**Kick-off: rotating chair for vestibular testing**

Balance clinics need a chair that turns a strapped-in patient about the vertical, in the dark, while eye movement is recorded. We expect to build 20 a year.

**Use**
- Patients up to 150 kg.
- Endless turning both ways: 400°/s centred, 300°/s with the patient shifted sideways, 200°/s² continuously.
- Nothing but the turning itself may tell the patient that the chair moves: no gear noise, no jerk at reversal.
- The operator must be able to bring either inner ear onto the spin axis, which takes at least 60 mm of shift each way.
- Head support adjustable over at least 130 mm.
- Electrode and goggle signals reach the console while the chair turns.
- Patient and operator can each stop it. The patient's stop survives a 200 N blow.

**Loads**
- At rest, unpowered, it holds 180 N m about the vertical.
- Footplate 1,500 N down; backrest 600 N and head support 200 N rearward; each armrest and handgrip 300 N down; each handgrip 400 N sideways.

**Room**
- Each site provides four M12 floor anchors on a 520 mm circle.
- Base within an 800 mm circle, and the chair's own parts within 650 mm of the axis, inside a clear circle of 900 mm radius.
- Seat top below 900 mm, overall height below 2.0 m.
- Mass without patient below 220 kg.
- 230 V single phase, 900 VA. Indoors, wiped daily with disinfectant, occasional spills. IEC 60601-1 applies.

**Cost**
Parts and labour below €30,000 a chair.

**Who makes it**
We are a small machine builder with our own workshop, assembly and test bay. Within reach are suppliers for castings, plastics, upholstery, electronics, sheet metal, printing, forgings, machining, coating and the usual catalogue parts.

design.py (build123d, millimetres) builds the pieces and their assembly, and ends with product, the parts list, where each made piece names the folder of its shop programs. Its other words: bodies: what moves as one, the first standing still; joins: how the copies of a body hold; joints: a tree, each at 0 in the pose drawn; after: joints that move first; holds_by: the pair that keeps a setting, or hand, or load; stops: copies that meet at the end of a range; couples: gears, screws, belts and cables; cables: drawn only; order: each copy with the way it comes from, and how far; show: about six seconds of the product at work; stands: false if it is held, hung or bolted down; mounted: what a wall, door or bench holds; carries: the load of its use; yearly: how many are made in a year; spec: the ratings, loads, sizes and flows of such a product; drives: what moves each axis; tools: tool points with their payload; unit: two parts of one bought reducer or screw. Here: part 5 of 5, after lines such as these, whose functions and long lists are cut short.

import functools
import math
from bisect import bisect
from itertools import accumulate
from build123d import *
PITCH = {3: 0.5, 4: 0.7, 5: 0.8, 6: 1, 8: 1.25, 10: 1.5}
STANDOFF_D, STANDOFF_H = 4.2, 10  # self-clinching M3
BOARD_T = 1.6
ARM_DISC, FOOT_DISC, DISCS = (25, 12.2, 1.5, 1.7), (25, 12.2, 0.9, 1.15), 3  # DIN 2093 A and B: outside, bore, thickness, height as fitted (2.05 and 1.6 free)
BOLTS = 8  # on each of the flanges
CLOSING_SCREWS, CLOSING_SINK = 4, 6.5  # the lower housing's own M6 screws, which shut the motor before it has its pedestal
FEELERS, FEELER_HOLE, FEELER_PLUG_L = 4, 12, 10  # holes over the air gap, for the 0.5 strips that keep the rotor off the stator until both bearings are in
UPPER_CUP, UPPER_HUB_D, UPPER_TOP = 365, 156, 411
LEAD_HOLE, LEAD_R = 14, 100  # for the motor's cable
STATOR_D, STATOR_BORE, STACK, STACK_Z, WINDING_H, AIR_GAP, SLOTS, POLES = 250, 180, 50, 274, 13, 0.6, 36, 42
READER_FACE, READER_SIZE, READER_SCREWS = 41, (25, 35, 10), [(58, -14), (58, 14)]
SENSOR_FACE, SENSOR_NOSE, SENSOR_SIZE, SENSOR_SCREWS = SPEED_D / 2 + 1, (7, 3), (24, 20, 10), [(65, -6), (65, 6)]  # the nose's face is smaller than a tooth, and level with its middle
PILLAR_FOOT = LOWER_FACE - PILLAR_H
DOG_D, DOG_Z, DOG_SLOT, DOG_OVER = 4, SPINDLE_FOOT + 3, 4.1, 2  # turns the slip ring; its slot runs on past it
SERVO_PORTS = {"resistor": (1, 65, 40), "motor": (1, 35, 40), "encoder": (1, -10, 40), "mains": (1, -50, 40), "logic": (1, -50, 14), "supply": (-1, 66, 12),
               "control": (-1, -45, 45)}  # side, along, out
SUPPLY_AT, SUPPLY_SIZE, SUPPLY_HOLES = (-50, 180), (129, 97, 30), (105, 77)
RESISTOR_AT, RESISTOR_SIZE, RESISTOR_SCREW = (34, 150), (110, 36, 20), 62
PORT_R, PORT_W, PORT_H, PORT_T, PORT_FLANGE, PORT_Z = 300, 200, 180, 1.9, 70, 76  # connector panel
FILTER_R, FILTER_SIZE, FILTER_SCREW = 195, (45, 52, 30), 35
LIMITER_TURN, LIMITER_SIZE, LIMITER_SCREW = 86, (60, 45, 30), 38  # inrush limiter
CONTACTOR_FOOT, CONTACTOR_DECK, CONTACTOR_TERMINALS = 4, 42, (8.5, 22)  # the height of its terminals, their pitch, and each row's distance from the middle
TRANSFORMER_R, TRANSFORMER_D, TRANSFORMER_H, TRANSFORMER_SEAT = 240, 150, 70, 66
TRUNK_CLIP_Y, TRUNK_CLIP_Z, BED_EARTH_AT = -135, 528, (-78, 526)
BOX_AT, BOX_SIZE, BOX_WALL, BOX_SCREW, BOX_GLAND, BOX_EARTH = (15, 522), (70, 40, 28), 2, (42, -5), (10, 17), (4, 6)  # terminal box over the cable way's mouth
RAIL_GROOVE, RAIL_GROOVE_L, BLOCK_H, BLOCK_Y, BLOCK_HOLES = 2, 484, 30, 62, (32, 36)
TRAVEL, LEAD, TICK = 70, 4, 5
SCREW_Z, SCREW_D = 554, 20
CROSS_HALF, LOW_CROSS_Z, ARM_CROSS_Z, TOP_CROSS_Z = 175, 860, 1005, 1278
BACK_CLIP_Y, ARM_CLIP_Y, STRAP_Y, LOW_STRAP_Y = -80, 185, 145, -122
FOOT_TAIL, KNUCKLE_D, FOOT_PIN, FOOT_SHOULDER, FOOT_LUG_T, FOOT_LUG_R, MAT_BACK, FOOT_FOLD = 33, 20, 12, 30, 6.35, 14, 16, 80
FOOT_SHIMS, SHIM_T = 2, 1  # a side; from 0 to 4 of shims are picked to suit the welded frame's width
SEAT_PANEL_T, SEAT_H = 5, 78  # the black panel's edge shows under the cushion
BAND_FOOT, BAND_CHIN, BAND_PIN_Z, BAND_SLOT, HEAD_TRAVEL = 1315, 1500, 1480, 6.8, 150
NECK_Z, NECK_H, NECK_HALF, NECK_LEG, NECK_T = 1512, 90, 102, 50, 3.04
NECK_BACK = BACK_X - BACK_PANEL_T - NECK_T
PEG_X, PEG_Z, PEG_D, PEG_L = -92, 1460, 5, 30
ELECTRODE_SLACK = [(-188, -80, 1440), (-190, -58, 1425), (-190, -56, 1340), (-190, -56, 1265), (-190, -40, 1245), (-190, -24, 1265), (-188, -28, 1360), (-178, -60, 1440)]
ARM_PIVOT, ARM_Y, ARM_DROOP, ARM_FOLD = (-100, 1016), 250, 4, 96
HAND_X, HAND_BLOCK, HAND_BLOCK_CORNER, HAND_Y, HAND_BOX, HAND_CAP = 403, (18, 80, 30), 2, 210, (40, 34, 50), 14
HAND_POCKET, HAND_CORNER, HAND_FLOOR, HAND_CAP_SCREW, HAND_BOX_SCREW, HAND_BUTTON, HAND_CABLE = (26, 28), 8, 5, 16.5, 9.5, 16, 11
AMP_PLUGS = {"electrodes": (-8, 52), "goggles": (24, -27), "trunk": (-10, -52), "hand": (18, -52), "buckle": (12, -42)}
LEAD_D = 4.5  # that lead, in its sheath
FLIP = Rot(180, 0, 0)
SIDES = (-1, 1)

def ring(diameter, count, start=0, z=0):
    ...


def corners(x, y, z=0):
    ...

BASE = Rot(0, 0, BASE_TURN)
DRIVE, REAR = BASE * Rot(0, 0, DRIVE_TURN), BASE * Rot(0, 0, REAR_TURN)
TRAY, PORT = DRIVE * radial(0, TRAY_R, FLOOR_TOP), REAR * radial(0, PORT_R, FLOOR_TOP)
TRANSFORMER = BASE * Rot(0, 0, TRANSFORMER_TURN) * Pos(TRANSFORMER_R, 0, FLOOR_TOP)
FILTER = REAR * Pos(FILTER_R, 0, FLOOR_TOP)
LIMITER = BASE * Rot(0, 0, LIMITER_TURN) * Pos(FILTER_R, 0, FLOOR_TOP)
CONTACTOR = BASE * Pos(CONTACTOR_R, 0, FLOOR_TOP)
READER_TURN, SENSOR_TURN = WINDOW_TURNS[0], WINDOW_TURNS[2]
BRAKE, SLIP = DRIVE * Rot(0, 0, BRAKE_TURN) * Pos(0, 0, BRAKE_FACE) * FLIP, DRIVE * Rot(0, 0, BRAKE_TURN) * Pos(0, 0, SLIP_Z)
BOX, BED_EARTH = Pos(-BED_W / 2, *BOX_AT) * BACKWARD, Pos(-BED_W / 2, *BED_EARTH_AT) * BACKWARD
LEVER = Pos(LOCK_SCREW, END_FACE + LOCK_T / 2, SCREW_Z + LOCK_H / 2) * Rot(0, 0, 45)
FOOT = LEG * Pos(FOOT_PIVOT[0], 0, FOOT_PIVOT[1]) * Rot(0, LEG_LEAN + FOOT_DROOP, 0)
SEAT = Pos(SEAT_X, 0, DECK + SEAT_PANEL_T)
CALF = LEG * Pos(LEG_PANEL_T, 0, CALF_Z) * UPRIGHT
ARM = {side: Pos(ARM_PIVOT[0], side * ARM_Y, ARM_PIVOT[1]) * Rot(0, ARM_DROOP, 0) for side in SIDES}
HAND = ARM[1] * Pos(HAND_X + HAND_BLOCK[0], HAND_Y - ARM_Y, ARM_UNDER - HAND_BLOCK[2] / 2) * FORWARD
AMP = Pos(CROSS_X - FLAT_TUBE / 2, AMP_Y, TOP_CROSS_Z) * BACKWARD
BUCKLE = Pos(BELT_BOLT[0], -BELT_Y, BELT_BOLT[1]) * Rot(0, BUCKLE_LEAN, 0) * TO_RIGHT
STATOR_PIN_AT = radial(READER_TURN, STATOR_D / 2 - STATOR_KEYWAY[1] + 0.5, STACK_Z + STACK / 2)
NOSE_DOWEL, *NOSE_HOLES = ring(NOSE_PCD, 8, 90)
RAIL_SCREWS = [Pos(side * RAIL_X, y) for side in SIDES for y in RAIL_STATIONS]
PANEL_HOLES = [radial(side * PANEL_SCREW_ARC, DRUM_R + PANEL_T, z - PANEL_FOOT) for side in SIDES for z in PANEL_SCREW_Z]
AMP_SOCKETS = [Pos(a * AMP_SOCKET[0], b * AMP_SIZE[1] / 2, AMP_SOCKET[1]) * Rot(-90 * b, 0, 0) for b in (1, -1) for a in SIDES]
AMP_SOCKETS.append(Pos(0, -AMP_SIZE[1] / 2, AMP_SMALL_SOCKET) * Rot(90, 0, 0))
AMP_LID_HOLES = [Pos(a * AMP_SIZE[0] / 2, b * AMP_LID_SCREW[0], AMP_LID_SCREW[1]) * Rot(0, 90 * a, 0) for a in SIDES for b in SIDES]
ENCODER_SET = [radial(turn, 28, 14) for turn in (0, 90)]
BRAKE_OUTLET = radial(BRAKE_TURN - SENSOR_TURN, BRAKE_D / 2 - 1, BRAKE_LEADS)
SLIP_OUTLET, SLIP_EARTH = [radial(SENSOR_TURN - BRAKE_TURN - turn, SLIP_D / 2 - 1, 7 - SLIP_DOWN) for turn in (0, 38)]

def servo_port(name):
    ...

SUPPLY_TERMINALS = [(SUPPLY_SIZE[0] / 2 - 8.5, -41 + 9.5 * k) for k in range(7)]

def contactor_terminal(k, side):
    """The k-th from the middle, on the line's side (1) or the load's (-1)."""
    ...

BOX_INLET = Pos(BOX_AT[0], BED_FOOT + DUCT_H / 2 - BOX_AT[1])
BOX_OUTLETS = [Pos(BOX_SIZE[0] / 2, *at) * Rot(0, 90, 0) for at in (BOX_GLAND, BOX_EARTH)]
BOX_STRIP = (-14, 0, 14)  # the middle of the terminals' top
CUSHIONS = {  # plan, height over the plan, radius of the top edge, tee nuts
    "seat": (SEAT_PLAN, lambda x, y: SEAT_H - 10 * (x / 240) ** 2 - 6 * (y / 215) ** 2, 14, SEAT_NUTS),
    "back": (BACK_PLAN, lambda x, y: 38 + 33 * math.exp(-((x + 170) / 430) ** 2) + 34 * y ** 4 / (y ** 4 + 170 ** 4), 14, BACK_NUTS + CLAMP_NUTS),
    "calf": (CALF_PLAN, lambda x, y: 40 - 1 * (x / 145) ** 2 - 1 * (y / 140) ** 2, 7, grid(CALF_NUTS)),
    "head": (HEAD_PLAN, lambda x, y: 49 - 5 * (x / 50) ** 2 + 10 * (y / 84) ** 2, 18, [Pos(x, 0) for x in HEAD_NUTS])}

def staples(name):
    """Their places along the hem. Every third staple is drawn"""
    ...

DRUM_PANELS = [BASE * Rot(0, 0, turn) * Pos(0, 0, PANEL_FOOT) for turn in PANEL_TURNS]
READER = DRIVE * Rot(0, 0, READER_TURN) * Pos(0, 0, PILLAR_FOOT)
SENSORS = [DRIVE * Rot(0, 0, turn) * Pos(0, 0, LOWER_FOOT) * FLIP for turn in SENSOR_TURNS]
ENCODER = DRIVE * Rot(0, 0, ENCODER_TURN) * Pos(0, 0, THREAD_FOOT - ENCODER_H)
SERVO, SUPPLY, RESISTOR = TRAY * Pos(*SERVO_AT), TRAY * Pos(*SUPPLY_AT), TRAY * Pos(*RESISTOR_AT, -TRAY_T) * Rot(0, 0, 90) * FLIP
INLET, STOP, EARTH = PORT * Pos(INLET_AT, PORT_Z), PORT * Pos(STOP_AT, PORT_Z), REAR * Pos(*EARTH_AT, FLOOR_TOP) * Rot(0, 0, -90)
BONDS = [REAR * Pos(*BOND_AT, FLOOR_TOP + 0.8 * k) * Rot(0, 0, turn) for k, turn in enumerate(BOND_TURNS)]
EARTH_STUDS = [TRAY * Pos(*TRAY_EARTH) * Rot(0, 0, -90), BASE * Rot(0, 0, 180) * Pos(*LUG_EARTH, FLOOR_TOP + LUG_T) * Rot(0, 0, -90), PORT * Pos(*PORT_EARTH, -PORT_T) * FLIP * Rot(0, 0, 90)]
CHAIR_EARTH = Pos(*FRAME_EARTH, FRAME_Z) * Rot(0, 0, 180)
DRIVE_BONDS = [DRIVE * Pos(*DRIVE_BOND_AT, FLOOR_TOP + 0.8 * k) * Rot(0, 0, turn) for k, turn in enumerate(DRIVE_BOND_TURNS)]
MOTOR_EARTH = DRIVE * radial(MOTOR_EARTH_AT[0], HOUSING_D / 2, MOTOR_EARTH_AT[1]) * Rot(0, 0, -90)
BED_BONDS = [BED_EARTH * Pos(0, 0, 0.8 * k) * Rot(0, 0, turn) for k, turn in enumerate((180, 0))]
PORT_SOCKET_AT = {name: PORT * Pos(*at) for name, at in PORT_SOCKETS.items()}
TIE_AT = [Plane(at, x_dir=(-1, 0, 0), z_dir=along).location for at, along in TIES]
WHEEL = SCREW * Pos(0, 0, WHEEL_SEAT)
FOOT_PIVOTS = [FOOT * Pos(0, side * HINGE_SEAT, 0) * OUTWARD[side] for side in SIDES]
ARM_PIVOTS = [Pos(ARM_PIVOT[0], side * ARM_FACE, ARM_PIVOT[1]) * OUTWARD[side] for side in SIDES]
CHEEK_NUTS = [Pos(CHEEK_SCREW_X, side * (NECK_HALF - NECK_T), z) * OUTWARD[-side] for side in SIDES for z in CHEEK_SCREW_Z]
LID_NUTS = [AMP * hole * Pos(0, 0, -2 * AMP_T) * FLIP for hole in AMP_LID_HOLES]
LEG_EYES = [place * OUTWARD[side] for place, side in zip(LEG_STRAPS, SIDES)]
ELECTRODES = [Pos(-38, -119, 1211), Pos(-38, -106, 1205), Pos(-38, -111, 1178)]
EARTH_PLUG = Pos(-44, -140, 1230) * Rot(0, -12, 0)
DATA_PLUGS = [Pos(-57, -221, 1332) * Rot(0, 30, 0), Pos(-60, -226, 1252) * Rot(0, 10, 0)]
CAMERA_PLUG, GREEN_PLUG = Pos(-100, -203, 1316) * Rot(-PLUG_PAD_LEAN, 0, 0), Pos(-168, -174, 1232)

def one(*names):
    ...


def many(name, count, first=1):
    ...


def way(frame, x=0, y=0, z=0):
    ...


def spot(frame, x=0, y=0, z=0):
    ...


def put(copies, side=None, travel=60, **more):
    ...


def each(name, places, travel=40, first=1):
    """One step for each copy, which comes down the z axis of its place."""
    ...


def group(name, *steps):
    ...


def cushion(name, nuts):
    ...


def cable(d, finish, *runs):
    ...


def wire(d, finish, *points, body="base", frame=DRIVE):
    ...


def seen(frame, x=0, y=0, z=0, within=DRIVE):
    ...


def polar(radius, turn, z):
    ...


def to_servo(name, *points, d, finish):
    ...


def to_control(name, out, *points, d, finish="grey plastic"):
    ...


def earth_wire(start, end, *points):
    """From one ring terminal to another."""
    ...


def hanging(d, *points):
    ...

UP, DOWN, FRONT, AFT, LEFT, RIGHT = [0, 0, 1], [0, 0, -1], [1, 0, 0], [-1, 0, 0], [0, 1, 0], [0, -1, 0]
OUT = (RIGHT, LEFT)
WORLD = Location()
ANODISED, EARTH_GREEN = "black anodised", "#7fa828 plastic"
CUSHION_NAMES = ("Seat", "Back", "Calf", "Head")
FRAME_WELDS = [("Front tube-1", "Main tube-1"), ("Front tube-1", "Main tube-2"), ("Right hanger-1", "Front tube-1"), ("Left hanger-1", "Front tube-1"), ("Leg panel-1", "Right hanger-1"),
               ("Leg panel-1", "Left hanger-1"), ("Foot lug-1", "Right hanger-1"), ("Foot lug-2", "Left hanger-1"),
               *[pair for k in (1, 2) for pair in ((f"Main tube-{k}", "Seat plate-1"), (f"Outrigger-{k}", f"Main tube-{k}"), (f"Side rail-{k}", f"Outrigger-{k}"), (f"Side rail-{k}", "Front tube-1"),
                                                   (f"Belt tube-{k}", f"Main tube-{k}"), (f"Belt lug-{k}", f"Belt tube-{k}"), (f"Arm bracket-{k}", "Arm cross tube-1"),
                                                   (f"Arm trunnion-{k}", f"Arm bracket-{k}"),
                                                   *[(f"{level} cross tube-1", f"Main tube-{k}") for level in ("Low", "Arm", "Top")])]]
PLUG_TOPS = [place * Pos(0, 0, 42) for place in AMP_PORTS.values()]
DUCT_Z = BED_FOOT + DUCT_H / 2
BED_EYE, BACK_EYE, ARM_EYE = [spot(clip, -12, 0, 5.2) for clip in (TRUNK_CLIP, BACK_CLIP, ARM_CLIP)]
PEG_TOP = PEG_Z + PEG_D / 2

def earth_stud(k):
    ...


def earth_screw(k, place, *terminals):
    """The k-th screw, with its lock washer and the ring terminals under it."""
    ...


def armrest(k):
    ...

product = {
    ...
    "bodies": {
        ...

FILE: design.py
        "spindle": [*one("Spindle", "Motor rotor", "Rotor hub", "Rotor key", "Rotor circlip", "Upper bearing cone", "Lower bearing cone", "Seal sleeve", "Spindle locknut", "Encoder ring", "Brake disc",
                         "Brake hub", "Speed wheel", "Spindle dowel", "Terminal box", "Terminal lid", "Brake key", "Brake circlip", "Slip ring rotor", "V-ring", "Hub", "Spindle grommet", "Hub dowel", "Adapter plate", "Bed", "Scale bar", "Side bar", "Bearing cap", "Lock block", "Bed clip",
                         "Bed clip screw"), *many("Earth terminal", 2, 12), "Earth lock washer-9", "Earth screw-5",
                    *[c for name, count in (("Encoder set screw", 2), ("Terminal box screw", 2), ("Hub screw", len(NOSE_HOLES)), ("Adapter screw", 8), ("Bed dowel", 2), ("Bed screw", 8), ("Rail", 2), ("Rail screw", 16),
                                            ("End plate", 2), ("End dowel", 4), ("End screw", 4), ("Bar screw", 4), ("Screw bearing outer", 3), ("Cap screw", 4), ("Lock screw", 2), ("Stop buffer", 2),
                                            ("Buffer screw", 2)) for c in many(name, count)]],
        "handwheel": [*one("Lead screw", "Screw circlip", "Wheel spacer", "Wheel key", "Handwheel", "Handwheel ring", "Crank", "Wheel washer", "Wheel screw"), *many("Screw bearing inner", 3)],
        "lock lever": one("Lock stud", "Lock lever"),
        "chair": [*one("Carriage", "Slide nut", "Pointer", "Seat plate", "Front tube", "Low cross tube", "Arm cross tube", "Top cross tube", "Right hanger", "Left hanger", "Leg panel", "Back panel", "Seat panel",
                       *[f"{name} {layer}" for name in CUSHION_NAMES[:3] for layer in ("board", "foam", "cover", "piping")], "Neck bracket", "Lead guide", "Headrest clamp", "Headrest stop pin", "Amplifier tray",
                       "Amplifier board", "Amplifier lid", "Reference plug", "Camera plug", "Sensor plug", "Buckle", "Buckle button", "Lap belt", "Belt tongue", "Lap belt tail", "Belt washer",
                       "Shoulder strap", "Strap adjuster", "Low strap", "Right leg strap", "Left leg strap", "Frame earth screw", "Shoulder strap tail", "Strap tongue", "Strap buckle",
                       "Right leg strap tail", "Plug pad", "Amplifier socket", "Cable plug", "Patient socket nut", "Buckle socket nut",
                       *[f"{name} {half}" for name in ("Patient", "Goggle", "Trunk", "Buckle") for half in ("socket", "plug")]), "Earth terminal-8", "Earth lock washer-6",
                  *[c for name in CUSHION_NAMES[:3] for c in many(f"{name} staple", len(staples(name.lower())))],
                  *[c for count, names in ((2, ("Pointer screw", "Riser", "Main tube", "Outrigger", "Side rail", "Belt tube", "Belt lug", "Arm bracket", "Foot lug", "Post plug", "Neck screw", "Cheek plate",
                                                "Lead peg", "Guide screw", "Arm pivot", "Arm thrust washer", "Arm trunnion", "Nut set screw", "Cable tie", "Frame clip", "Frame clip nut", "Frame clip screw", "Data plug", "Belt bolt",
                                                "Belt nut", "Strap nut", "Strap washer", "Strap screw", "Leg strap nut", "Leg strap washer", "Leg strap screw")),
                                           (3, ("Electrode clip", "Amplifier socket nut")),
                                           (4, ("Rail block", "Nut screw", "Column", "Column screw", "Seat tube plug", "Cross tube plug", "Seat tee nut", "Seat screw", "Calf tee nut", "Calf screw",
                                                "Cheek screw", "Headrest screw", "Arm stop", "Amplifier standoff", "Amplifier board screw", "Cheek washer",
                                                "Amplifier screw", "Lid screw", "Lid nut", "Cheek nut")),
                                           (6, ("Back screw", "Arm disc spring")), (10, ("Back tee nut",)), (16, ("Block screw",))) for name in names for c in many(name, count)]],
        "footplate": [*one("Footplate", "Hinge bar", "Foot mat"), *many("Foot pivot", 2), *many("Foot disc spring", 2 * DISCS), *many("Foot shim", 2 * FOOT_SHIMS)],
        "headrest": [*one("Headrest band", "Head board", "Head foam", "Head cover", "Head piping"), *many("Head tee nut", 2), *many("Head screw", 2), *many("Head staple", len(staples("head")))],
        "right armrest": [*one("Arm knuckle", "Arm bar", "Pad plate", "Arm pad", "Handle", "Handle screw"), *many("Arm bar screw", 2), *many("Arm bar pin", 2), *many("Pad screw", 2)],
        "left armrest": [*[f"{name}-2" for name in ("Arm knuckle", "Arm bar", "Pad plate", "Arm pad", "Handle", "Handle screw")], *many("Arm bar screw", 2, 3), *many("Arm bar pin", 2, 3), *many("Pad screw", 2, 3),
                         *one("Hand block", "Hand grommet", "Hand knob", "Hand box", "Hand cap", "Patient button body", "Patient button cap"), *many("Hand box screw", 2), *many("Hand cap screw", 2)],
    },
    # Welds are MAG fillets, but for the dome's TIG butt seams. Every screw of the turning part goes in with thread locker, which is listed only for those that a joint could unscrew
    "joins": [
        ["Wheel screw-1", "Lead screw-1", "glue"], *[[c, "Hinge bar-1", "glue"] for c in many("Foot pivot", 2)], *[[f"Arm pivot-{k}", f"Arm trunnion-{k}", "glue"] for k in (1, 2)],
        ["Pedestal shell-1", "Foot ring-1", "weld"], ["Top ring-1", "Pedestal shell-1", "weld"], ["Hinge bar-1", "Footplate-1", "weld"],
        *[[a, b, "weld"] for a, b in FRAME_WELDS],
        *[[f"Post-{k}", other, "weld"] for k in range(1, 5) for other in ("Dome-1", "Skirt-1", f"Cover lug-{k}")],
        ["Motor rotor-1", "Rotor hub-1", "glue"], ["Foot mat-1", "Footplate-1", "glue"], ["Plug pad-1", "Back cover-1", "glue"],
        ["Motor stator-1", "Motor housing-1", "press"], ["Stator dowel-1", "Motor housing-1", "press"], *[[c, "Upper housing-1", "press"] for c in many("Feeler hole plug", FEELERS)],
        ["Rotor hub-1", "Spindle-1", "press"], ["Seal sleeve-1", "Spindle-1", "press"], ["Speed wheel-1", "Seal sleeve-1", "press"], ["Spindle dowel-1", "Spindle-1", "press"],
        *[[c, f"{host}-{k}", "press"] for k in (1, 2) for c in many("Arm bar pin", 2, 2 * k - 1) for host in ("Arm bar", "Arm knuckle")],
        ["Upper bearing cup-1", "Upper housing-1", "press"], ["Lower bearing cup-1", "Lower housing-1", "press"], ["Upper bearing cone-1", "Spindle-1", "press"],
        ["Lower bearing cone-1", "Spindle-1", "press"], ["Upper seal-1", "Upper housing-1", "press"], ["Lower seal-1", "Lower housing-1", "press"], ["V-ring-1", "Spindle-1", "press"],
        ["Rotor circlip-1", "Spindle-1", "snap"], ["Brake circlip-1", "Spindle-1", "snap"], ["Screw circlip-1", "Lead screw-1", "snap"],
        ["Motor grommet-1", "Lower housing-1", "press"], ["Spindle grommet-1", "Hub-1", "press"], ["Hand grommet-1", "Hand block-1", "press"], ["Hub dowel-1", "Hub-1", "press"], ["Headrest stop pin-1", "Headrest clamp-1", "press"],
        *[pair for k in (1, 2) for pair in ([f"Reader dowel-{k}", "Brake plate-1", "press"], [f"Bed dowel-{k}", "Adapter plate-1", "press"], [f"Lead peg-{k}", f"Cheek plate-{k}", "press"],
                                            [f"Post plug-{k}", f"Main tube-{k}", "press"], [f"Seat tube plug-{k}", f"Outrigger-{k}", "press"], [f"Seat tube plug-{k + 2}", "Front tube-1", "press"],
                                            [f"Cross tube plug-{k}", "Low cross tube-1", "press"], [f"Cross tube plug-{k + 2}", "Top cross tube-1", "press"], [f"Arm pad-{k}", f"Pad plate-{k}", "glue"])],
        *[[c, host, "press"] for name, host in (("End dowel", "Bed-1"), ("Control standoff", "Tray-1"), ("Amplifier standoff", "Amplifier tray-1"), ("Lid nut", "Amplifier tray-1"),
                                                 ("Cheek nut", "Neck bracket-1")) for c in many(name, 4)],
        *[[c, "Tray-1", "press"] for c in (*many("Servo stud", 2), *many("Resistor stud", 2), "Earth stud-1")], ["Earth stud-2", "Cover lug-3", "press"], ["Earth stud-3", "Connector panel-1", "press"],
        *[[f"{name} nut-{k}", f"{host}-1", "crimp"] for name, hosts in (("Frame clip", ("Low cross tube", "Arm cross tube")), ("Strap", ("Top cross tube", "Arm cross tube")),
                                                                       ("Leg strap", ("Right hanger", "Left hanger"))) for k, host in enumerate(hosts, 1)],
        *[[c, f"{name} board-1", "press"] for name in CUSHION_NAMES for c in many(f"{name} tee nut", len(CUSHIONS[name.lower()][3]))],
        *[[f"{name} {a}-1", f"{name} {b}-1", how] for name in CUSHION_NAMES for a, b, how in (("foam", "board", "glue"), ("cover", "foam", "glue"), ("piping", "cover", "sew"))],
    ],

    "joints": [
        {"name": "spin", "type": "hinge", "on": "base", "moves": "spindle", "at": [0, 0, UPPER_CUP], "axis": UP},
        {"name": "lock", "type": "screw", "on": "spindle", "moves": "lock lever", "at": spot(LEVER), "axis": UP, "pitch": PITCH[6], "range": [0, 90], "holds_by": one("Lock stud", "Lock block")},
        # the lock is tight at 0 and free at 90; that is its working turn, and turned on it unscrews
        {"name": "handwheel", "type": "hinge", "on": "spindle", "moves": "handwheel", "at": spot(WHEEL), "axis": RIGHT, "range": [-360 * TRAVEL / LEAD, 360 * TRAVEL / LEAD], "after": {"lock": 90},
         "holds_by": one("Lock block", "Lead screw")},
        {"name": "slide", "type": "slide", "on": "spindle", "moves": "chair", "at": [0, 0, SCREW_Z], "axis": LEFT, "range": [-TRAVEL, TRAVEL], "holds_by": one("Slide nut", "Lead screw")},
        {"name": "headrest", "type": "slide", "on": "chair", "moves": "headrest", "at": [NECK_BACK, 0, NECK_Z], "axis": UP, "range": [0, HEAD_TRAVEL], "holds_by": one("Headrest clamp", "Headrest band")},
        {"name": "footplate", "type": "hinge", "on": "chair", "moves": "footplate", "at": spot(FOOT), "axis": RIGHT, "range": [0, FOOT_FOLD], "holds_by": one("Foot disc spring", "Foot lug")},
        *[{"name": name, "type": "hinge", "on": "chair", "moves": name, "at": spot(ARM[side]), "axis": RIGHT, "range": [0, ARM_FOLD], "holds_by": [f"Arm disc spring-{k * DISCS + 1}", f"Arm knuckle-{k + 1}"]}
          for k, (name, side) in enumerate(zip(("right armrest", "left armrest"), SIDES))],
    ],
    "stops": [
        {"joint": "slide", "at": -TRAVEL, "between": ["Slide nut-1", "Stop buffer-1"]}, {"joint": "slide", "at": TRAVEL, "between": ["Slide nut-1", "Stop buffer-2"]},
        *[{"joint": "headrest", "at": end, "between": one("Headrest band", "Headrest stop pin")} for end in (0, HEAD_TRAVEL)],
        {"joint": "footplate", "at": 0, "between": one("Footplate", "Right hanger")}, {"joint": "footplate", "at": FOOT_FOLD, "between": one("Foot mat", "Calf piping")},
        *[{"joint": name, "at": end, "between": [f"Arm knuckle-{k}", f"Arm stop-{2 * k - 1 + (end > 0)}"]} for k, name in enumerate(("right armrest", "left armrest"), 1) for end in (0, ARM_FOLD)],
    ],
    "couples": [{"follows": "slide", "drive": "handwheel", "ratio": LEAD / 360, "between": one("Slide nut", "Lead screw"), "unit": True}],
    "drives": [{"joint": "spin", "by": one("Motor stator", "Motor rotor"), "rated": 55, "peak": 136, "speed": 400, "brake": True}],
    "tools": [{"on": "Seat board-1", "at": spot(SEAT, -60, 0, SEAT_H), "payload_kg": 150}],
    "carries": [{"on": ["Seat board-1"], "newtons": 1500}],
    "stands": False,
    "mounted": ["Floor plate-1"],
    # Rails
    #   230 V, 4 A: inlet with switch and two T4A fuses - filter - inrush limiter (14 A peak) - isolating transformer - line contactor, both poles - servo drive's power stage.
    #   Ahead of the contactor: the drive's control supply, and on from its terminals to the 24 V supply.
    #   Earth: inlet - its own screw in the floor plate. From a second screw, wires go to studs on tray, cover and connector panel; the four panels are earthed through bare screw seats.
    #   From a third, one wire goes to the motor's housing, and one through the slip ring's two 15 A ways and the terminal box to the bed, and on to the chair's frame, through no plug.
    #   24 V, 4.5 A: supply - control board, which feeds brake (3.4 A), safety relays, contactor (0.13 A), overspeed sensors and, through the slip ring, the chair (0.3 A).
    #   5 V: made on each board. The goggles take theirs, fused, from the amplifier's machine side; the patient's side has a medical converter of its own. The servo drive feeds the encoder.
    # Loads and inputs
    #   Motor, 4 A rated and 10 A peak: servo drive, 1.5 mm2 screened cable through the lower housing. Braking resistor and encoder: servo drive.
    #   Brake: MOSFET on the control board, behind both safety relays; a 36 V clamp lets it fall in quickly.
    #   Overspeed: two sensors with a cable each, and two controllers, each of which drops one relay without its delay when the chair is too fast. Each has a sensor of its own, whose make and break outputs must differ, and counts the other's
    #   pulses too, so that a stuck output, a broken lead or a pulled plug opens the stop chain, with its delay, while the other sensor still watches.
    #   Contactor: its coil is held in through the first safety relay alone. The braking resistor's thermal switch feeds the stop chain, so the drive slows the chair before the mains goes, which then stays off until a reset;
    #   the contactor's mirror contact lies in the reset's way, so a welded one can't be reset.
    #   Stop chain, two channels, one switching plus and one minus: slip ring - buckle switch - patient's button - console socket (the operator's stop button, outside the swept circle) -
    #   service stop button - one force-guided relay each, which drops 2.5 s after its channel opens. Meanwhile the drive slows the chair at 200 degrees/s2; its fault output cuts the delay.
    #   Either relay opens one safe-torque-off input and the brake's supply. Both hold themselves, and pull in again only by the
    #   console's reset button, once both have dropped.
    #   Data: RS-485 from the computer socket to the control board; a bus of its own from there to the drive; a third pair from the amplifier straight to the computer socket.
    #   Video: two pairs from the goggle socket through amplifier, slip ring and control board to the video socket.
    "cables": [
        wire(6, "black rubber", seen(INLET, 0, 14, -32), seen(INLET, 0, 14, -104), seen(FILTER, 0, -8, 60), seen(FILTER, 0, -8, FILTER_SIZE[2])),
        wire(3, EARTH_GREEN, seen(INLET, 0, -11.5, -32), seen(INLET, 0, -11.5, -70), seen(EARTH, 45, 0, 40), seen(EARTH, 45, 0, 2.8), seen(EARTH, 20, 0, 2.8)),
        earth_wire(BONDS[0], EARTH_STUDS[0], (165, -165, 42), (218, -122, 42)),
        earth_wire(BONDS[1], EARTH_STUDS[1], seen(REAR, 262, 130, 52)),
        earth_wire(BONDS[2], EARTH_STUDS[2], seen(REAR, 216, 52, 70), seen(REAR, 216, 48, 142)),
        earth_wire(MOTOR_EARTH, DRIVE_BONDS[1], polar(165, 326, 235), (176, -97, 70)),
        wire(3, EARTH_GREEN, *[seen(SLIP * SLIP_EARTH, z=z) for z in (5, 20)], polar(100, 284, 57), polar(165, 284, 57), *[seen(DRIVE_BONDS[0], x, 0, 2.8) for x in (34, 20)]),
        cable(3, EARTH_GREEN, [["spindle", spot(BOX, BOX_STRIP[0] + 15, *BOX_EARTH), RIGHT], ["spindle", spot(BOX * BOX_OUTLETS[1], z=4), RIGHT], ["spindle", spot(BED_BONDS[0], 20, 0, 2.8), RIGHT]]),
        cable(LEAD_D, "#8f8c80 plastic", [["spindle", spot(BED_BONDS[1], 20, 0, 2.8), RIGHT], ["spindle", [-109, TRUNK_CLIP_Y, 523], [-0.35, -1, 0]], ["spindle", [-138, -178, 534], [-0.5, -0.6, 0.6]],
                                          *[["chair", spot(tie, 4 + LEAD_D / 2), way(tie, z=1)] for tie in TIE_AT], ["chair", [-166, -135, 698], LEFT], ["chair", [-156, -70, 682], [0.1, 1, -0.5]],
                                          ["chair", [-135, -16, 671], [0.8, 0.8, 0]], ["chair", spot(CHAIR_EARTH, 20, 0, 2.8), FRONT]]),
        wire(6, "black rubber", *[seen(FILTER, 0, 10, z) for z in (FILTER_SIZE[2], 125)], *[seen(LIMITER, 0, 15, z) for z in (125, LIMITER_SIZE[2])]),
        wire(6, "black rubber", *[seen(LIMITER, 0, -15, z) for z in (LIMITER_SIZE[2], 115)], *[seen(TRANSFORMER, 0, 50, z) for z in (115, TRANSFORMER_H)]),
        wire(6, "black rubber", *[seen(TRANSFORMER, 0, -50, z) for z in (TRANSFORMER_H, 110)], *[seen(CONTACTOR * contactor_terminal(0, 1), z=z) for z in (110 - CONTACTOR_DECK, 0)]),
        to_servo("mains", *[seen(CONTACTOR * contactor_terminal(0, -1), z=z) for z in (0, 45)], polar(215, 80, 110), d=6, finish="black rubber"),
        to_servo("logic", *[seen(CONTACTOR * contactor_terminal(-1, 1), z=z) for z in (0, 60)], polar(190, 80, 130), d=5, finish="black rubber"),
        to_control("contactor", 30, *[seen(CONTACTOR * contactor_terminal(2, -1), z=z) for z in (0, 24)], polar(250, 100, 75), polar(250, 45, 52), (240, 55, 52), d=4),
        wire(5, "black rubber", seen(SERVO * servo_port("supply"), z=10), seen(SUPPLY, SUPPLY_SIZE[0] / 2, SUPPLY_TERMINALS[6][1], SERVO_PORTS["supply"][2])),
        to_servo("motor", polar(LEAD_R, READER_TURN, STACK_Z - WINDING_H), polar(LEAD_R, READER_TURN, 195), polar(188, READER_TURN, 195), d=8, finish="#e07818 plastic"),
        to_servo("encoder", seen(READER, READER_FACE + READER_SIZE[0] + 4, 0, READER_SIZE[2] / 2), polar(180, READER_TURN, PILLAR_FOOT + READER_SIZE[2] / 2), d=4.5, finish="green plastic"),
        to_servo("resistor", seen(RESISTOR, 45, RESISTOR_SIZE[1] / 2, 12), seen(RESISTOR, 45, 119, 12), d=5, finish="white plastic"),
        to_control("thermal", 58, *[seen(RESISTOR, 45, y, 12) for y in (-RESISTOR_SIZE[1] / 2, -164)], (265, -130, 190), d=3, finish="white plastic"),
        to_control("supply", 30, seen(SUPPLY, SUPPLY_SIZE[0] / 2, SUPPLY_TERMINALS[0][1], 12), seen(SUPPLY, 82, SUPPLY_TERMINALS[0][1], 12), seen(SUPPLY, 82, -58, 37), d=4, finish="red plastic"),
        to_control("servo", 55, seen(SERVO * servo_port("control"), z=10), seen(SERVO * servo_port("control"), z=32), d=5),
        *[to_control(f"sensor {k}", out, *[seen(place, r, 0, SENSOR_SIZE[2] / 2) for r in (SENSOR_FACE + SENSOR_NOSE[1] + SENSOR_SIZE[0] + 4, 175)], corner, d=4)
          for k, (place, out, corner) in enumerate(zip(SENSORS, (45, 38), ((252, -150, 155), (245, -135, 175))), 1)],
        to_control("brake", 30, *[seen(BRAKE * BRAKE_OUTLET, z=z) for z in (6, 70)], (237, -143, 135), d=5, finish="black rubber"),
        to_control("chair", 68, *[seen(SLIP * SLIP_OUTLET, z=z) for z in (5, 45)], polar(100, SENSOR_TURN, 57), polar(160, SENSOR_TURN, 57), (275, -132, 75), d=8),
        to_control("stop", 24, seen(STOP, 0, 0, -47), seen(STOP, 0, 0, -110), (231, -165, 62), d=4),
        to_control("console", 34, *[seen(PORT_SOCKET_AT["console"], z=z) for z in (-19, -120)], (241, -155, 90), d=5),
        to_control("computer", 45, *[seen(PORT_SOCKET_AT["computer"], z=z) for z in (-19, -128)], (252, -147, 110), d=5),
        to_control("video", 56, *[seen(PORT_SOCKET_AT["video"], z=z) for z in (-19, -68)], (30, -192, 91), (170, -196, 100), (263, -170, 104), d=5),
        wire(8, "#77756a plastic", (0, 0, DOG_Z + 4), (0, 0, DUCT_Z), spot(BOX * BOX_INLET, z=5), body="spindle", frame=WORLD),
        wire(2, "grey plastic", *[seen(BOX_INLET, z=z, within=WORLD) for z in (5, 12)], (BOX_STRIP[0] + 15, BOX_INLET.position.Y, 12), body="spindle", frame=BOX),
        cable(8, "#77756a plastic", [["spindle", spot(BOX, BOX_STRIP[0] + 15, BOX_GLAND[0], BOX_STRIP[2] - 4), RIGHT], ["spindle", spot(BOX * BOX_OUTLETS[0], z=-4), RIGHT],
                                     ["spindle", spot(BOX * BOX_OUTLETS[0], z=18), RIGHT], *[["spindle", [BED_EYE[0], TRUNK_CLIP_Y + y, BED_EYE[2]], RIGHT] for y in (10, -7)],
                                     ["spindle", [-126, -181, 534], [-0.6, -0.5, 0.6]], *[["chair", spot(tie), way(tie, z=1)] for tie in TIE_AT], ["chair", [-170, -98, 750], [-0.15, 0.8, 1]],
                                     ["chair", [BACK_EYE[0], BACK_EYE[1], LOW_CROSS_Z - 15], UP], ["chair", [BACK_EYE[0], BACK_EYE[1], LOW_CROSS_Z + 15], UP], ["chair", spot(PLUG_TOPS[2], z=30), UP],
                                     ["chair", spot(PLUG_TOPS[2]), UP]]),
        cable(8, "black rubber", [["chair", spot(PLUG_TOPS[3]), DOWN], ["chair", [-200, -90, 1040], [0, 1, -0.9]], ["chair", [-196, 40, 995], LEFT], ["chair", [ARM_EYE[0], ARM_CLIP_Y - 15, ARM_EYE[2]], LEFT],
                                  ["chair", [ARM_EYE[0], ARM_CLIP_Y + 8, ARM_EYE[2]], LEFT], ["chair", [-156, 226, 968], [0.3, 0.65, -0.75]], ["chair", [-100, 250, 954], [1, 0, 0.1]],
                                  ["left armrest", spot(ARM[1], 90, -8, -18), way(ARM[1], 1)], ["left armrest", spot(HAND, z=-60), way(HAND, z=1)],
                                  ["left armrest", spot(HAND, z=HAND_FLOOR + 8), way(HAND, z=1)]]),
        *[cable(1.5, "black rubber", [["left armrest", spot(HAND * a, z=HAND_FLOOR + 8), way(HAND, z=1)], ["left armrest", spot(HAND * b, z=HAND_BOX[2] + HAND_CAP - 28), way(HAND, z=1)]])
          for a, b in zip(corners(1.5, 1.5), corners(3, 3))],
        cable(4, "black rubber", [["chair", spot(BUCKLE, -14, 34, 7), way(BUCKLE, -1, -0.6)], ["chair", [-75, -190, 700], [-1, 0.6, 0]], ["chair", [-150, -160, 735], [-1, 0.5, 0.7]],
                                  ["chair", [-184, -132, 810], [-0.2, 0.2, 1]], ["chair", [-212, -122, 980], [-0.15, 0.05, 1]], ["chair", spot(PLUG_TOPS[4], z=30), UP], ["chair", spot(PLUG_TOPS[4]), UP]]),
        *[wire(3, "grey plastic", seen(AMP * place, z=-19, within=AMP), (*AMP_PLUGS[name], place.position.Z), (*AMP_PLUGS[name], STANDOFF_H + BOARD_T), body="chair", frame=AMP)
          for name, place in zip(AMP_PLUGS, AMP_SOCKETS)],
        *[hanging(2.5, spot(PLUG_TOPS[0], k - 1.5), spot(PLUG_TOPS[0], k - 1.5, 0, 14), *[(x - 3 * k, y, z) for x, y, z in ELECTRODE_SLACK], (-140, -112 - 3 * k, 1466),
                  (PEG_X, -110 - 3 * k, PEG_TOP + 2), (-62, -113 - 3 * k, 1425), (-48, -116 - 3 * k, 1330), spot(end, z=25), spot(end)) for k, end in enumerate([*ELECTRODES, EARTH_PLUG])],
        *[hanging(4, spot(PLUG_TOPS[1], 2 * k - 1), spot(PLUG_TOPS[1], 2 * k - 1, 0, 14), (-160, -128, 1452), (-125, -126 - 2 * k, 1467), (PEG_X, -124 - 4 * k, PEG_TOP + 2.5), (-72, -150, 1425), spot(end, z=30), spot(end))
          for k, end in enumerate(DATA_PLUGS)],
        hanging(4, spot(PLUG_TOPS[1], 0, 2), spot(PLUG_TOPS[1], 0, 2, 14), (-165, -165, 1420), (-120, -196, 1385), spot(CAMERA_PLUG, z=25), spot(CAMERA_PLUG)),
        hanging(4, spot(PLUG_TOPS[1], 0, -2), spot(PLUG_TOPS[1], 0, -2, 14), (-175, -175, 1405), (-160, -210, 1280), (-186, -216, 1120), (-178, -216, 1056), (-165, -190, 1046), (-178, -190, 1110),
                (-185, -192, 1240), spot(GREEN_PLUG, z=22), spot(GREEN_PLUG)),
    ],
    "order": [
        group("pedestal", put("Foot ring-1"), put("Pedestal shell-1", UP), put("Top ring-1", UP)),
        group("stator", put("Motor housing-1"), put("Stator dowel-1", way(DRIVE * STATOR_PIN_AT, z=1), 30), put(["Motor stator-1", *many("Motor winding", 2)], UP, 110)),
        group("brake plate", put("Brake plate-1"), put(many("Reader dowel", 2), UP), put("Encoder reader-1", UP), put(many("Reader screw", 2), UP)),
        group("slip ring", put("Slip ring bracket-1"), put(one("Slip ring case", "Slip ring rotor"), DOWN), put(many("Slip ring screw", 3), DOWN)),
        # each housing is warmed on its own, for its cup or the stator, and each cone and the rotor's hub for the spindle: nothing is pressed through the rollers
        group("upper housing", put("Upper housing-1"), put("Upper bearing cup-1", UP)),
        group("lower housing", put("Lower housing-1"), put("Lower bearing cup-1", DOWN), put("Motor grommet-1", DOWN)),
        group("speed wheel", put("Seal sleeve-1"), put("Speed wheel-1", DOWN, 20)),
        # the stator goes over the magnets on four feeler strips, which centre the spindle for the lower housing and cone; once the locknut is set to 0.02 of preload,
        # they are drawn out through the upper housing and their holes are plugged
        group("drive", put("Spindle-1"), put("Upper bearing cone-1", DOWN, 310), put("@upper housing", DOWN, 330), put("Upper seal-1", UP, 90), put("Rotor key-1", FRONT, 30),
              put("Rotor hub-1", DOWN, 250), put("Motor rotor-1", DOWN, 250), put("Rotor circlip-1", DOWN, 180), put("@stator", DOWN, 260), put(many("Upper housing screw", BOLTS), UP),
              put("@lower housing", DOWN, 170), put(many("Closing screw", CLOSING_SCREWS), DOWN), put("Lower bearing cone-1", DOWN, 160), put("Lower seal-1", DOWN, 140), put("@speed wheel", DOWN, 140),
              put("Spindle locknut-1", DOWN, 120), put(many("Feeler hole plug", FEELERS), UP), put(many("Overspeed sensor", 2), DOWN, 120), put(many("Sensor screw", 4), DOWN, 130),
              put("Encoder ring-1", DOWN, 110), *each("Encoder set screw", [ENCODER * place for place in ENCODER_SET]), put(many("Pillar", 3), DOWN, 80), put("@brake plate", DOWN, 100),
              put(many("Pillar screw", 3), DOWN, 110), put("Brake key-1", FRONT, 30), put(one("Brake body", "Brake armature", "Brake disc", "Brake hub"), DOWN, 70), put("Brake circlip-1", DOWN),
              put("@slip ring", DOWN), put(many("Brake screw", 3), DOWN, 130), put("@pedestal", DOWN, 210), put(many("Lower housing screw", BOLTS), DOWN, 250), *earth_screw(4, MOTOR_EARTH, 11)),
        group("tray", put("Tray-1"), put([*many("Control standoff", 4), *many("Servo stud", 2), "Earth stud-1"], way(TRAY, z=-1), 20), put(many("Resistor stud", 2), way(TRAY, z=1), 20), *earth_stud(1),
              put(one("Servo drive", "Power supply", "Control board"), way(TRAY, z=1)), put([*many("Servo nut", 2), *many("Control board screw", 4)], way(TRAY, z=1), 100),
              put(many("Supply screw", 4), way(TRAY, z=-1)), put("Braking resistor-1", way(TRAY, z=-1)), put(many("Resistor nut", 2), way(TRAY, z=-1))),
        group("connector panel", put("Connector panel-1"), put("Earth stud-3", way(PORT, z=1), 20), *earth_stud(3),
              put(one("Mains inlet", "Mains switch"), way(PORT, z=1)), put(many("Inlet screw", 2), way(PORT, z=1)), put(many("Inlet nut", 2), way(PORT, z=-1)),
              put(one("Base socket", "Computer socket", "Video socket"), way(PORT, z=1)), put(many("Base socket nut", 3), way(PORT, z=-1)),
              put(one("Stop button body", "Stop button head"), way(PORT, z=1)),
              put("Stop button nut-1", way(PORT, z=-1)), put("Stop button contacts-1", way(PORT, z=-1))),
        group("cover", put("Skirt-1"), put(many("Post", 4), UP), put(many("Cover lug", 4), DOWN), put("Earth stud-2", DOWN, 20), *earth_stud(2), put("Dome-1", UP)),
        put("Floor plate-1"), put(many("Levelling foot", 4), DOWN), put(many("Foot locknut", 4), UP), put("@drive", UP), put(many("Pedestal screw", BOLTS), UP, 400),
        put("@tray", UP), put(many("Tray screw", 2), UP, 300), put(one("Transformer", "Mains filter", "Inrush limiter", "Line contactor", "Earth terminal"), UP), *each("Earth terminal", BONDS, first=2),
        put(many("Earth lock washer", 2), UP), put(["Transformer screw-1", *many("Earth screw", 2), *many("Filter screw", 2), *many("Limiter screw", 2), *many("Contactor screw", 2)], UP, 100),
        *earth_screw(3, DRIVE_BONDS[0], 9, 10), put("@cover", UP, 500),
        *[put(f"Cover {name}-{k}", path=[[0, 0, 50], way(BASE * turn, y=90), way(BASE * turn, 100)]) for k, turn in enumerate(ring(0, 4), 1) for name in ("washer", "screw")],
        put("@connector panel", path=[[0, 0, 34], way(PORT, z=130)]), put(many("Connector panel screw", 2), path=[[0, 0, PORT_H + 25], way(PORT, z=130)]),
        put("V-ring-1", UP, 70), put("Spindle dowel-1", UP), put("Hub-1", UP), put(many("Hub screw", len(NOSE_HOLES)), UP), put(one("Hub dowel", "Spindle grommet"), UP), put("Adapter plate-1", UP), put(many("Adapter screw", BOLTS), UP),
        put(many("Bed dowel", 2), UP), put("Bed-1", UP), put(many("Bed screw", 8), UP), put([*many("Rail", 2), *many("Rail block", 4)], UP),
        put([f"Rail screw-{k}" for k, place in enumerate(RAIL_SCREWS, 1) if abs(place.position.Y) > 2 * BLOCK_Y], UP),
        put([f"Rail screw-{k}" for k, place in enumerate(RAIL_SCREWS, 1) if abs(place.position.Y) < 2 * BLOCK_Y], UP,
            aside={f"Rail block-{k}": [0, 110 * side, 0] for k, side in enumerate(2 * SIDES, 1)}),
        put(many("Stop buffer", 2), UP), put(many("Buffer screw", 2), UP), put(one("Scale bar", "Side bar"), UP), put(one("Lead screw", "Slide nut"), UP), put(many("Nut set screw", 2), LEFT, 20),
        *[step for k, out in enumerate(OUT) for step in (put(many("End dowel", 2, 2 * k + 1), out), put(f"End plate-{k + 1}", out, 90), put([*many("End screw", 2, 2 * k + 1), *many("Bar screw", 2, 2 * k + 1)], out))],
        *[put([f"Screw bearing inner-{k}", f"Screw bearing outer-{k}"], out, 80) for k, out in enumerate((RIGHT, RIGHT, LEFT), 1)],
        put("Screw circlip-1", LEFT), put("Lock block-1", LEFT), put(many("Lock screw", 2), LEFT), put(one("Lock stud", "Lock lever"), UP),
        put("Wheel spacer-1", RIGHT), put("Bearing cap-1", RIGHT), put(many("Cap screw", 4), RIGHT), put("Wheel key-1", FRONT, 20), put(one("Handwheel", "Handwheel ring", "Crank"), RIGHT),
        put("Wheel washer-1", RIGHT), put("Wheel screw-1", RIGHT), put("Bed clip-1", AFT), put("Bed clip screw-1", AFT),
        put(one("Terminal box", "Terminal lid"), AFT), put(many("Terminal box screw", 2), AFT), *earth_screw(5, BED_EARTH, 12, 13),
        put("Carriage-1", UP), put([*many("Block screw", 16), *many("Nut screw", 4)], UP), put("Pointer-1", FRONT), put(many("Pointer screw", 2), FRONT), put(many("Riser", 2), UP), put(many("Column", 4), UP),
        group("frame", put("Seat plate-1"), put(many("Main tube", 2), UP), put("Front tube-1", FRONT), put(many("Outrigger", 2), UP), put(many("Side rail", 2), UP), put(many("Belt tube", 2), UP),
              put(one("Low cross tube", "Arm cross tube", "Top cross tube"), FRONT), put(one("Right hanger", "Left hanger"), DOWN), put("Leg panel-1", FRONT),
              *[put([f"Belt lug-{k}", f"Arm bracket-{k}", f"Foot lug-{k}"], out) for k, out in enumerate(OUT, 1)], *each("Arm trunnion", [place * FLIP for place in ARM_PIVOTS], 50),
              put([*many("Frame clip nut", 2), *many("Strap nut", 2)], AFT), *each("Leg strap nut", LEG_EYES)),
        group("neck bracket", put("Neck bracket-1"), *each("Cheek nut", CHEEK_NUTS, 10)),
        group("footplate", put("Footplate-1"), put("Hinge bar-1", UP), put("Foot mat-1", UP)),
        *[cushion(name, len(CUSHIONS[name.lower()][3])) for name in CUSHION_NAMES],
        *armrest(1), *armrest(2),
        group("hand device", put("Hand block-1"), put("Hand box-1", way(HAND, z=1)), put(many("Hand box screw", 2), way(HAND, z=1), 70), put("Hand grommet-1", way(HAND, z=-1)),
              put("Hand cap-1", way(HAND, z=1)),
              put(one("Patient button body", "Patient button cap"), way(HAND, z=1)), put(many("Hand cap screw", 2), way(HAND, z=1))),
        group("headrest", put("Headrest band-1"), put("@Head cushion", FRONT), put(many("Head screw", 2), path=[[-22, 0, 0], [0, 60, 0]])),
        group("headrest clamp", put("Headrest clamp-1"), put("Headrest stop pin-1", AFT)),
        *[group(f"cheek {k}", put(f"Cheek plate-{k}"), put(f"Lead peg-{k}", out)) for k, out in enumerate(OUT, 1)],
        group("amplifier tray", put("Amplifier tray-1"), put(many("Amplifier standoff", 4), FRONT), *each("Lid nut", LID_NUTS, 10),
              put(one("Patient socket", "Goggle socket"), UP, 40), put(one("Trunk socket", "Amplifier socket", "Buckle socket"), DOWN, 40),
              put(one("Patient socket nut", "Amplifier socket nut"), DOWN, 25), put([*many("Amplifier socket nut", 2, 2), "Buckle socket nut-1"], UP, 25)),
        put("@frame", UP), put(many("Column screw", 4), UP, 130), *[put(copy, UP) for copy in ("Earth terminal-8", "Earth lock washer-6", "Frame earth screw-1")], put(many("Post plug", 2), UP),
        *[put([f"Seat tube plug-{k}", f"Seat tube plug-{k + 2}", f"Cross tube plug-{k}", f"Cross tube plug-{k + 2}"], out) for k, out in enumerate(OUT, 1)],
        put("@footplate", way(FOOT, 1), 70), *[put(copy, out) for k, out in enumerate(OUT) for copy in many("Foot disc spring", DISCS, k * DISCS + 1)],
        *[put(copy, out) for k, out in enumerate(OUT) for copy in many("Foot shim", FOOT_SHIMS, k * FOOT_SHIMS + 1)], *each("Foot pivot", FOOT_PIVOTS),
        put("@Calf cushion", way(CALF, z=1)), put(many("Calf screw", 4), way(CALF, z=-1), 30),
        *[step for k, out in enumerate(OUT, 1) for step in (put(many("Arm stop", 2, 2 * k - 1), out), put(f"Arm thrust washer-{k}", out), put(f"@armrest {k}", out),
                                                             *[put(copy, out) for copy in many("Arm disc spring", DISCS, (k - 1) * DISCS + 1)], put(f"Arm pivot-{k}", out))],
        put(one("Buckle", "Buckle button"), RIGHT), put("Belt bolt-1", RIGHT), put("Belt nut-1", LEFT, 25),
        put("Seat panel-1", UP, 110), put("@Seat cushion", UP, 110), *[put([f"Seat screw-{k}", f"Seat screw-{k + 2}"], path=[[0, 0, -50], [-45, 0, 0], [0, 300 * side, 0]]) for k, side in enumerate(SIDES, 1)],
        put("Back panel-1", FRONT), put("@Back cushion", FRONT), put(many("Back screw", 6), AFT), put("Plug pad-1", RIGHT),
        put(one("Shoulder strap", "Shoulder strap tail", "Strap adjuster", "Strap tongue"), UP, 850), put("@neck bracket", AFT), put(many("Neck screw", 2), AFT),
        *[step for k, out in enumerate(OUT, 1) for step in (put(f"@cheek {k}", out), put(many("Cheek washer", 2, 2 * k - 1), out), put(many("Cheek screw", 2, 2 * k - 1), out))],
        put("Lead guide-1", RIGHT), put(many("Guide screw", 2), RIGHT),
        put("@headrest", UP, 340), put("@headrest clamp", AFT), put(many("Headrest screw", 4), AFT),
        put("@hand device", way(ARM[1], z=-1)), put("Hand knob-1", way(ARM[1], z=-1)),
        put("@amplifier tray", AFT), put(many("Amplifier screw", 4), AFT, 90), put("Amplifier board-1", AFT, 90), put(many("Amplifier board screw", 4), AFT, 90), put("Amplifier lid-1", AFT, 90),
        *each("Lid screw", [AMP * hole for hole in AMP_LID_HOLES], 10), put(one("Patient plug", "Goggle plug"), UP, 40), put(one("Trunk plug", "Cable plug", "Buckle plug"), DOWN, 40),
        put(many("Cable tie", 2), in_place="tied"), put(many("Frame clip", 2), AFT), put(many("Frame clip screw", 2), AFT),
        put(one("Lap belt", "Belt tongue", "Lap belt tail"), path=[[0, 0, 120], [700, 0, 0]]), put("Belt washer-1", LEFT), put("Belt bolt-2", LEFT), put("Belt nut-2", RIGHT, 25),
        put(one("Low strap", "Strap buckle"), AFT), put(many("Strap washer", 2), AFT), put(many("Strap screw", 2), AFT),
        *[step for k, (strap, out) in enumerate(zip((one("Right leg strap", "Right leg strap tail"), "Left leg strap-1"), OUT), 1)
          for step in (put(strap, out), put(f"Leg strap washer-{k}", out), put(f"Leg strap screw-{k}", out))],
        put([*many("Electrode clip", 3), "Reference plug-1"], FRONT), put([*many("Data plug", 2), *one("Camera plug", "Sensor plug")], RIGHT),
        put("Rear panel-1", way(DRUM_PANELS[0], 1), 30), *[put(f"Panel-{k}", way(place, 1), 12) for k, place in enumerate(DRUM_PANELS[1:], 1)],
        *each("Panel screw", [place * hole for place in DRUM_PANELS for hole in PANEL_HOLES], 10),
    ],
    "show": [
        {"move": {"right armrest": ARM_FOLD, "left armrest": ARM_FOLD, "footplate": FOOT_FOLD - 4}, "seconds": 0.7},
        {"move": {"right armrest": 0, "left armrest": 0, "footplate": 0, "headrest": 90, "lock": 90}, "seconds": 0.7},
        {"move": {"handwheel": 360 * 60 / LEAD}, "seconds": 1.4},
        {"move": {"lock": 0}, "seconds": 0.3},
        {"move": {"spin": 60}, "seconds": 0.7}, {"move": {"spin": -60}, "seconds": 1},
        {"move": {"spin": 720}, "seconds": 3.2},
    ],
    "spec": {"grams": 165000,
             "volts": 230, "watts": 900, "mates": [["Floor plate-1", "PCD 520"]],
             "loads": [{"joint": "spin", "newton_metres": 180}, {"on": "Footplate-1", "newtons": 1500, "way": DOWN}, {"on": "Back board-1", "newtons": 600, "way": AFT},
                       {"on": "Head board-1", "newtons": 200, "way": AFT}, *[{"on": f"{name}-{k}", "newtons": 300, "way": DOWN} for name in ("Pad plate", "Handle") for k in (1, 2)],
                       *[{"on": f"Handle-{k}", "newtons": 400, "way": out} for k, out in enumerate(OUT, 1)]]},
}
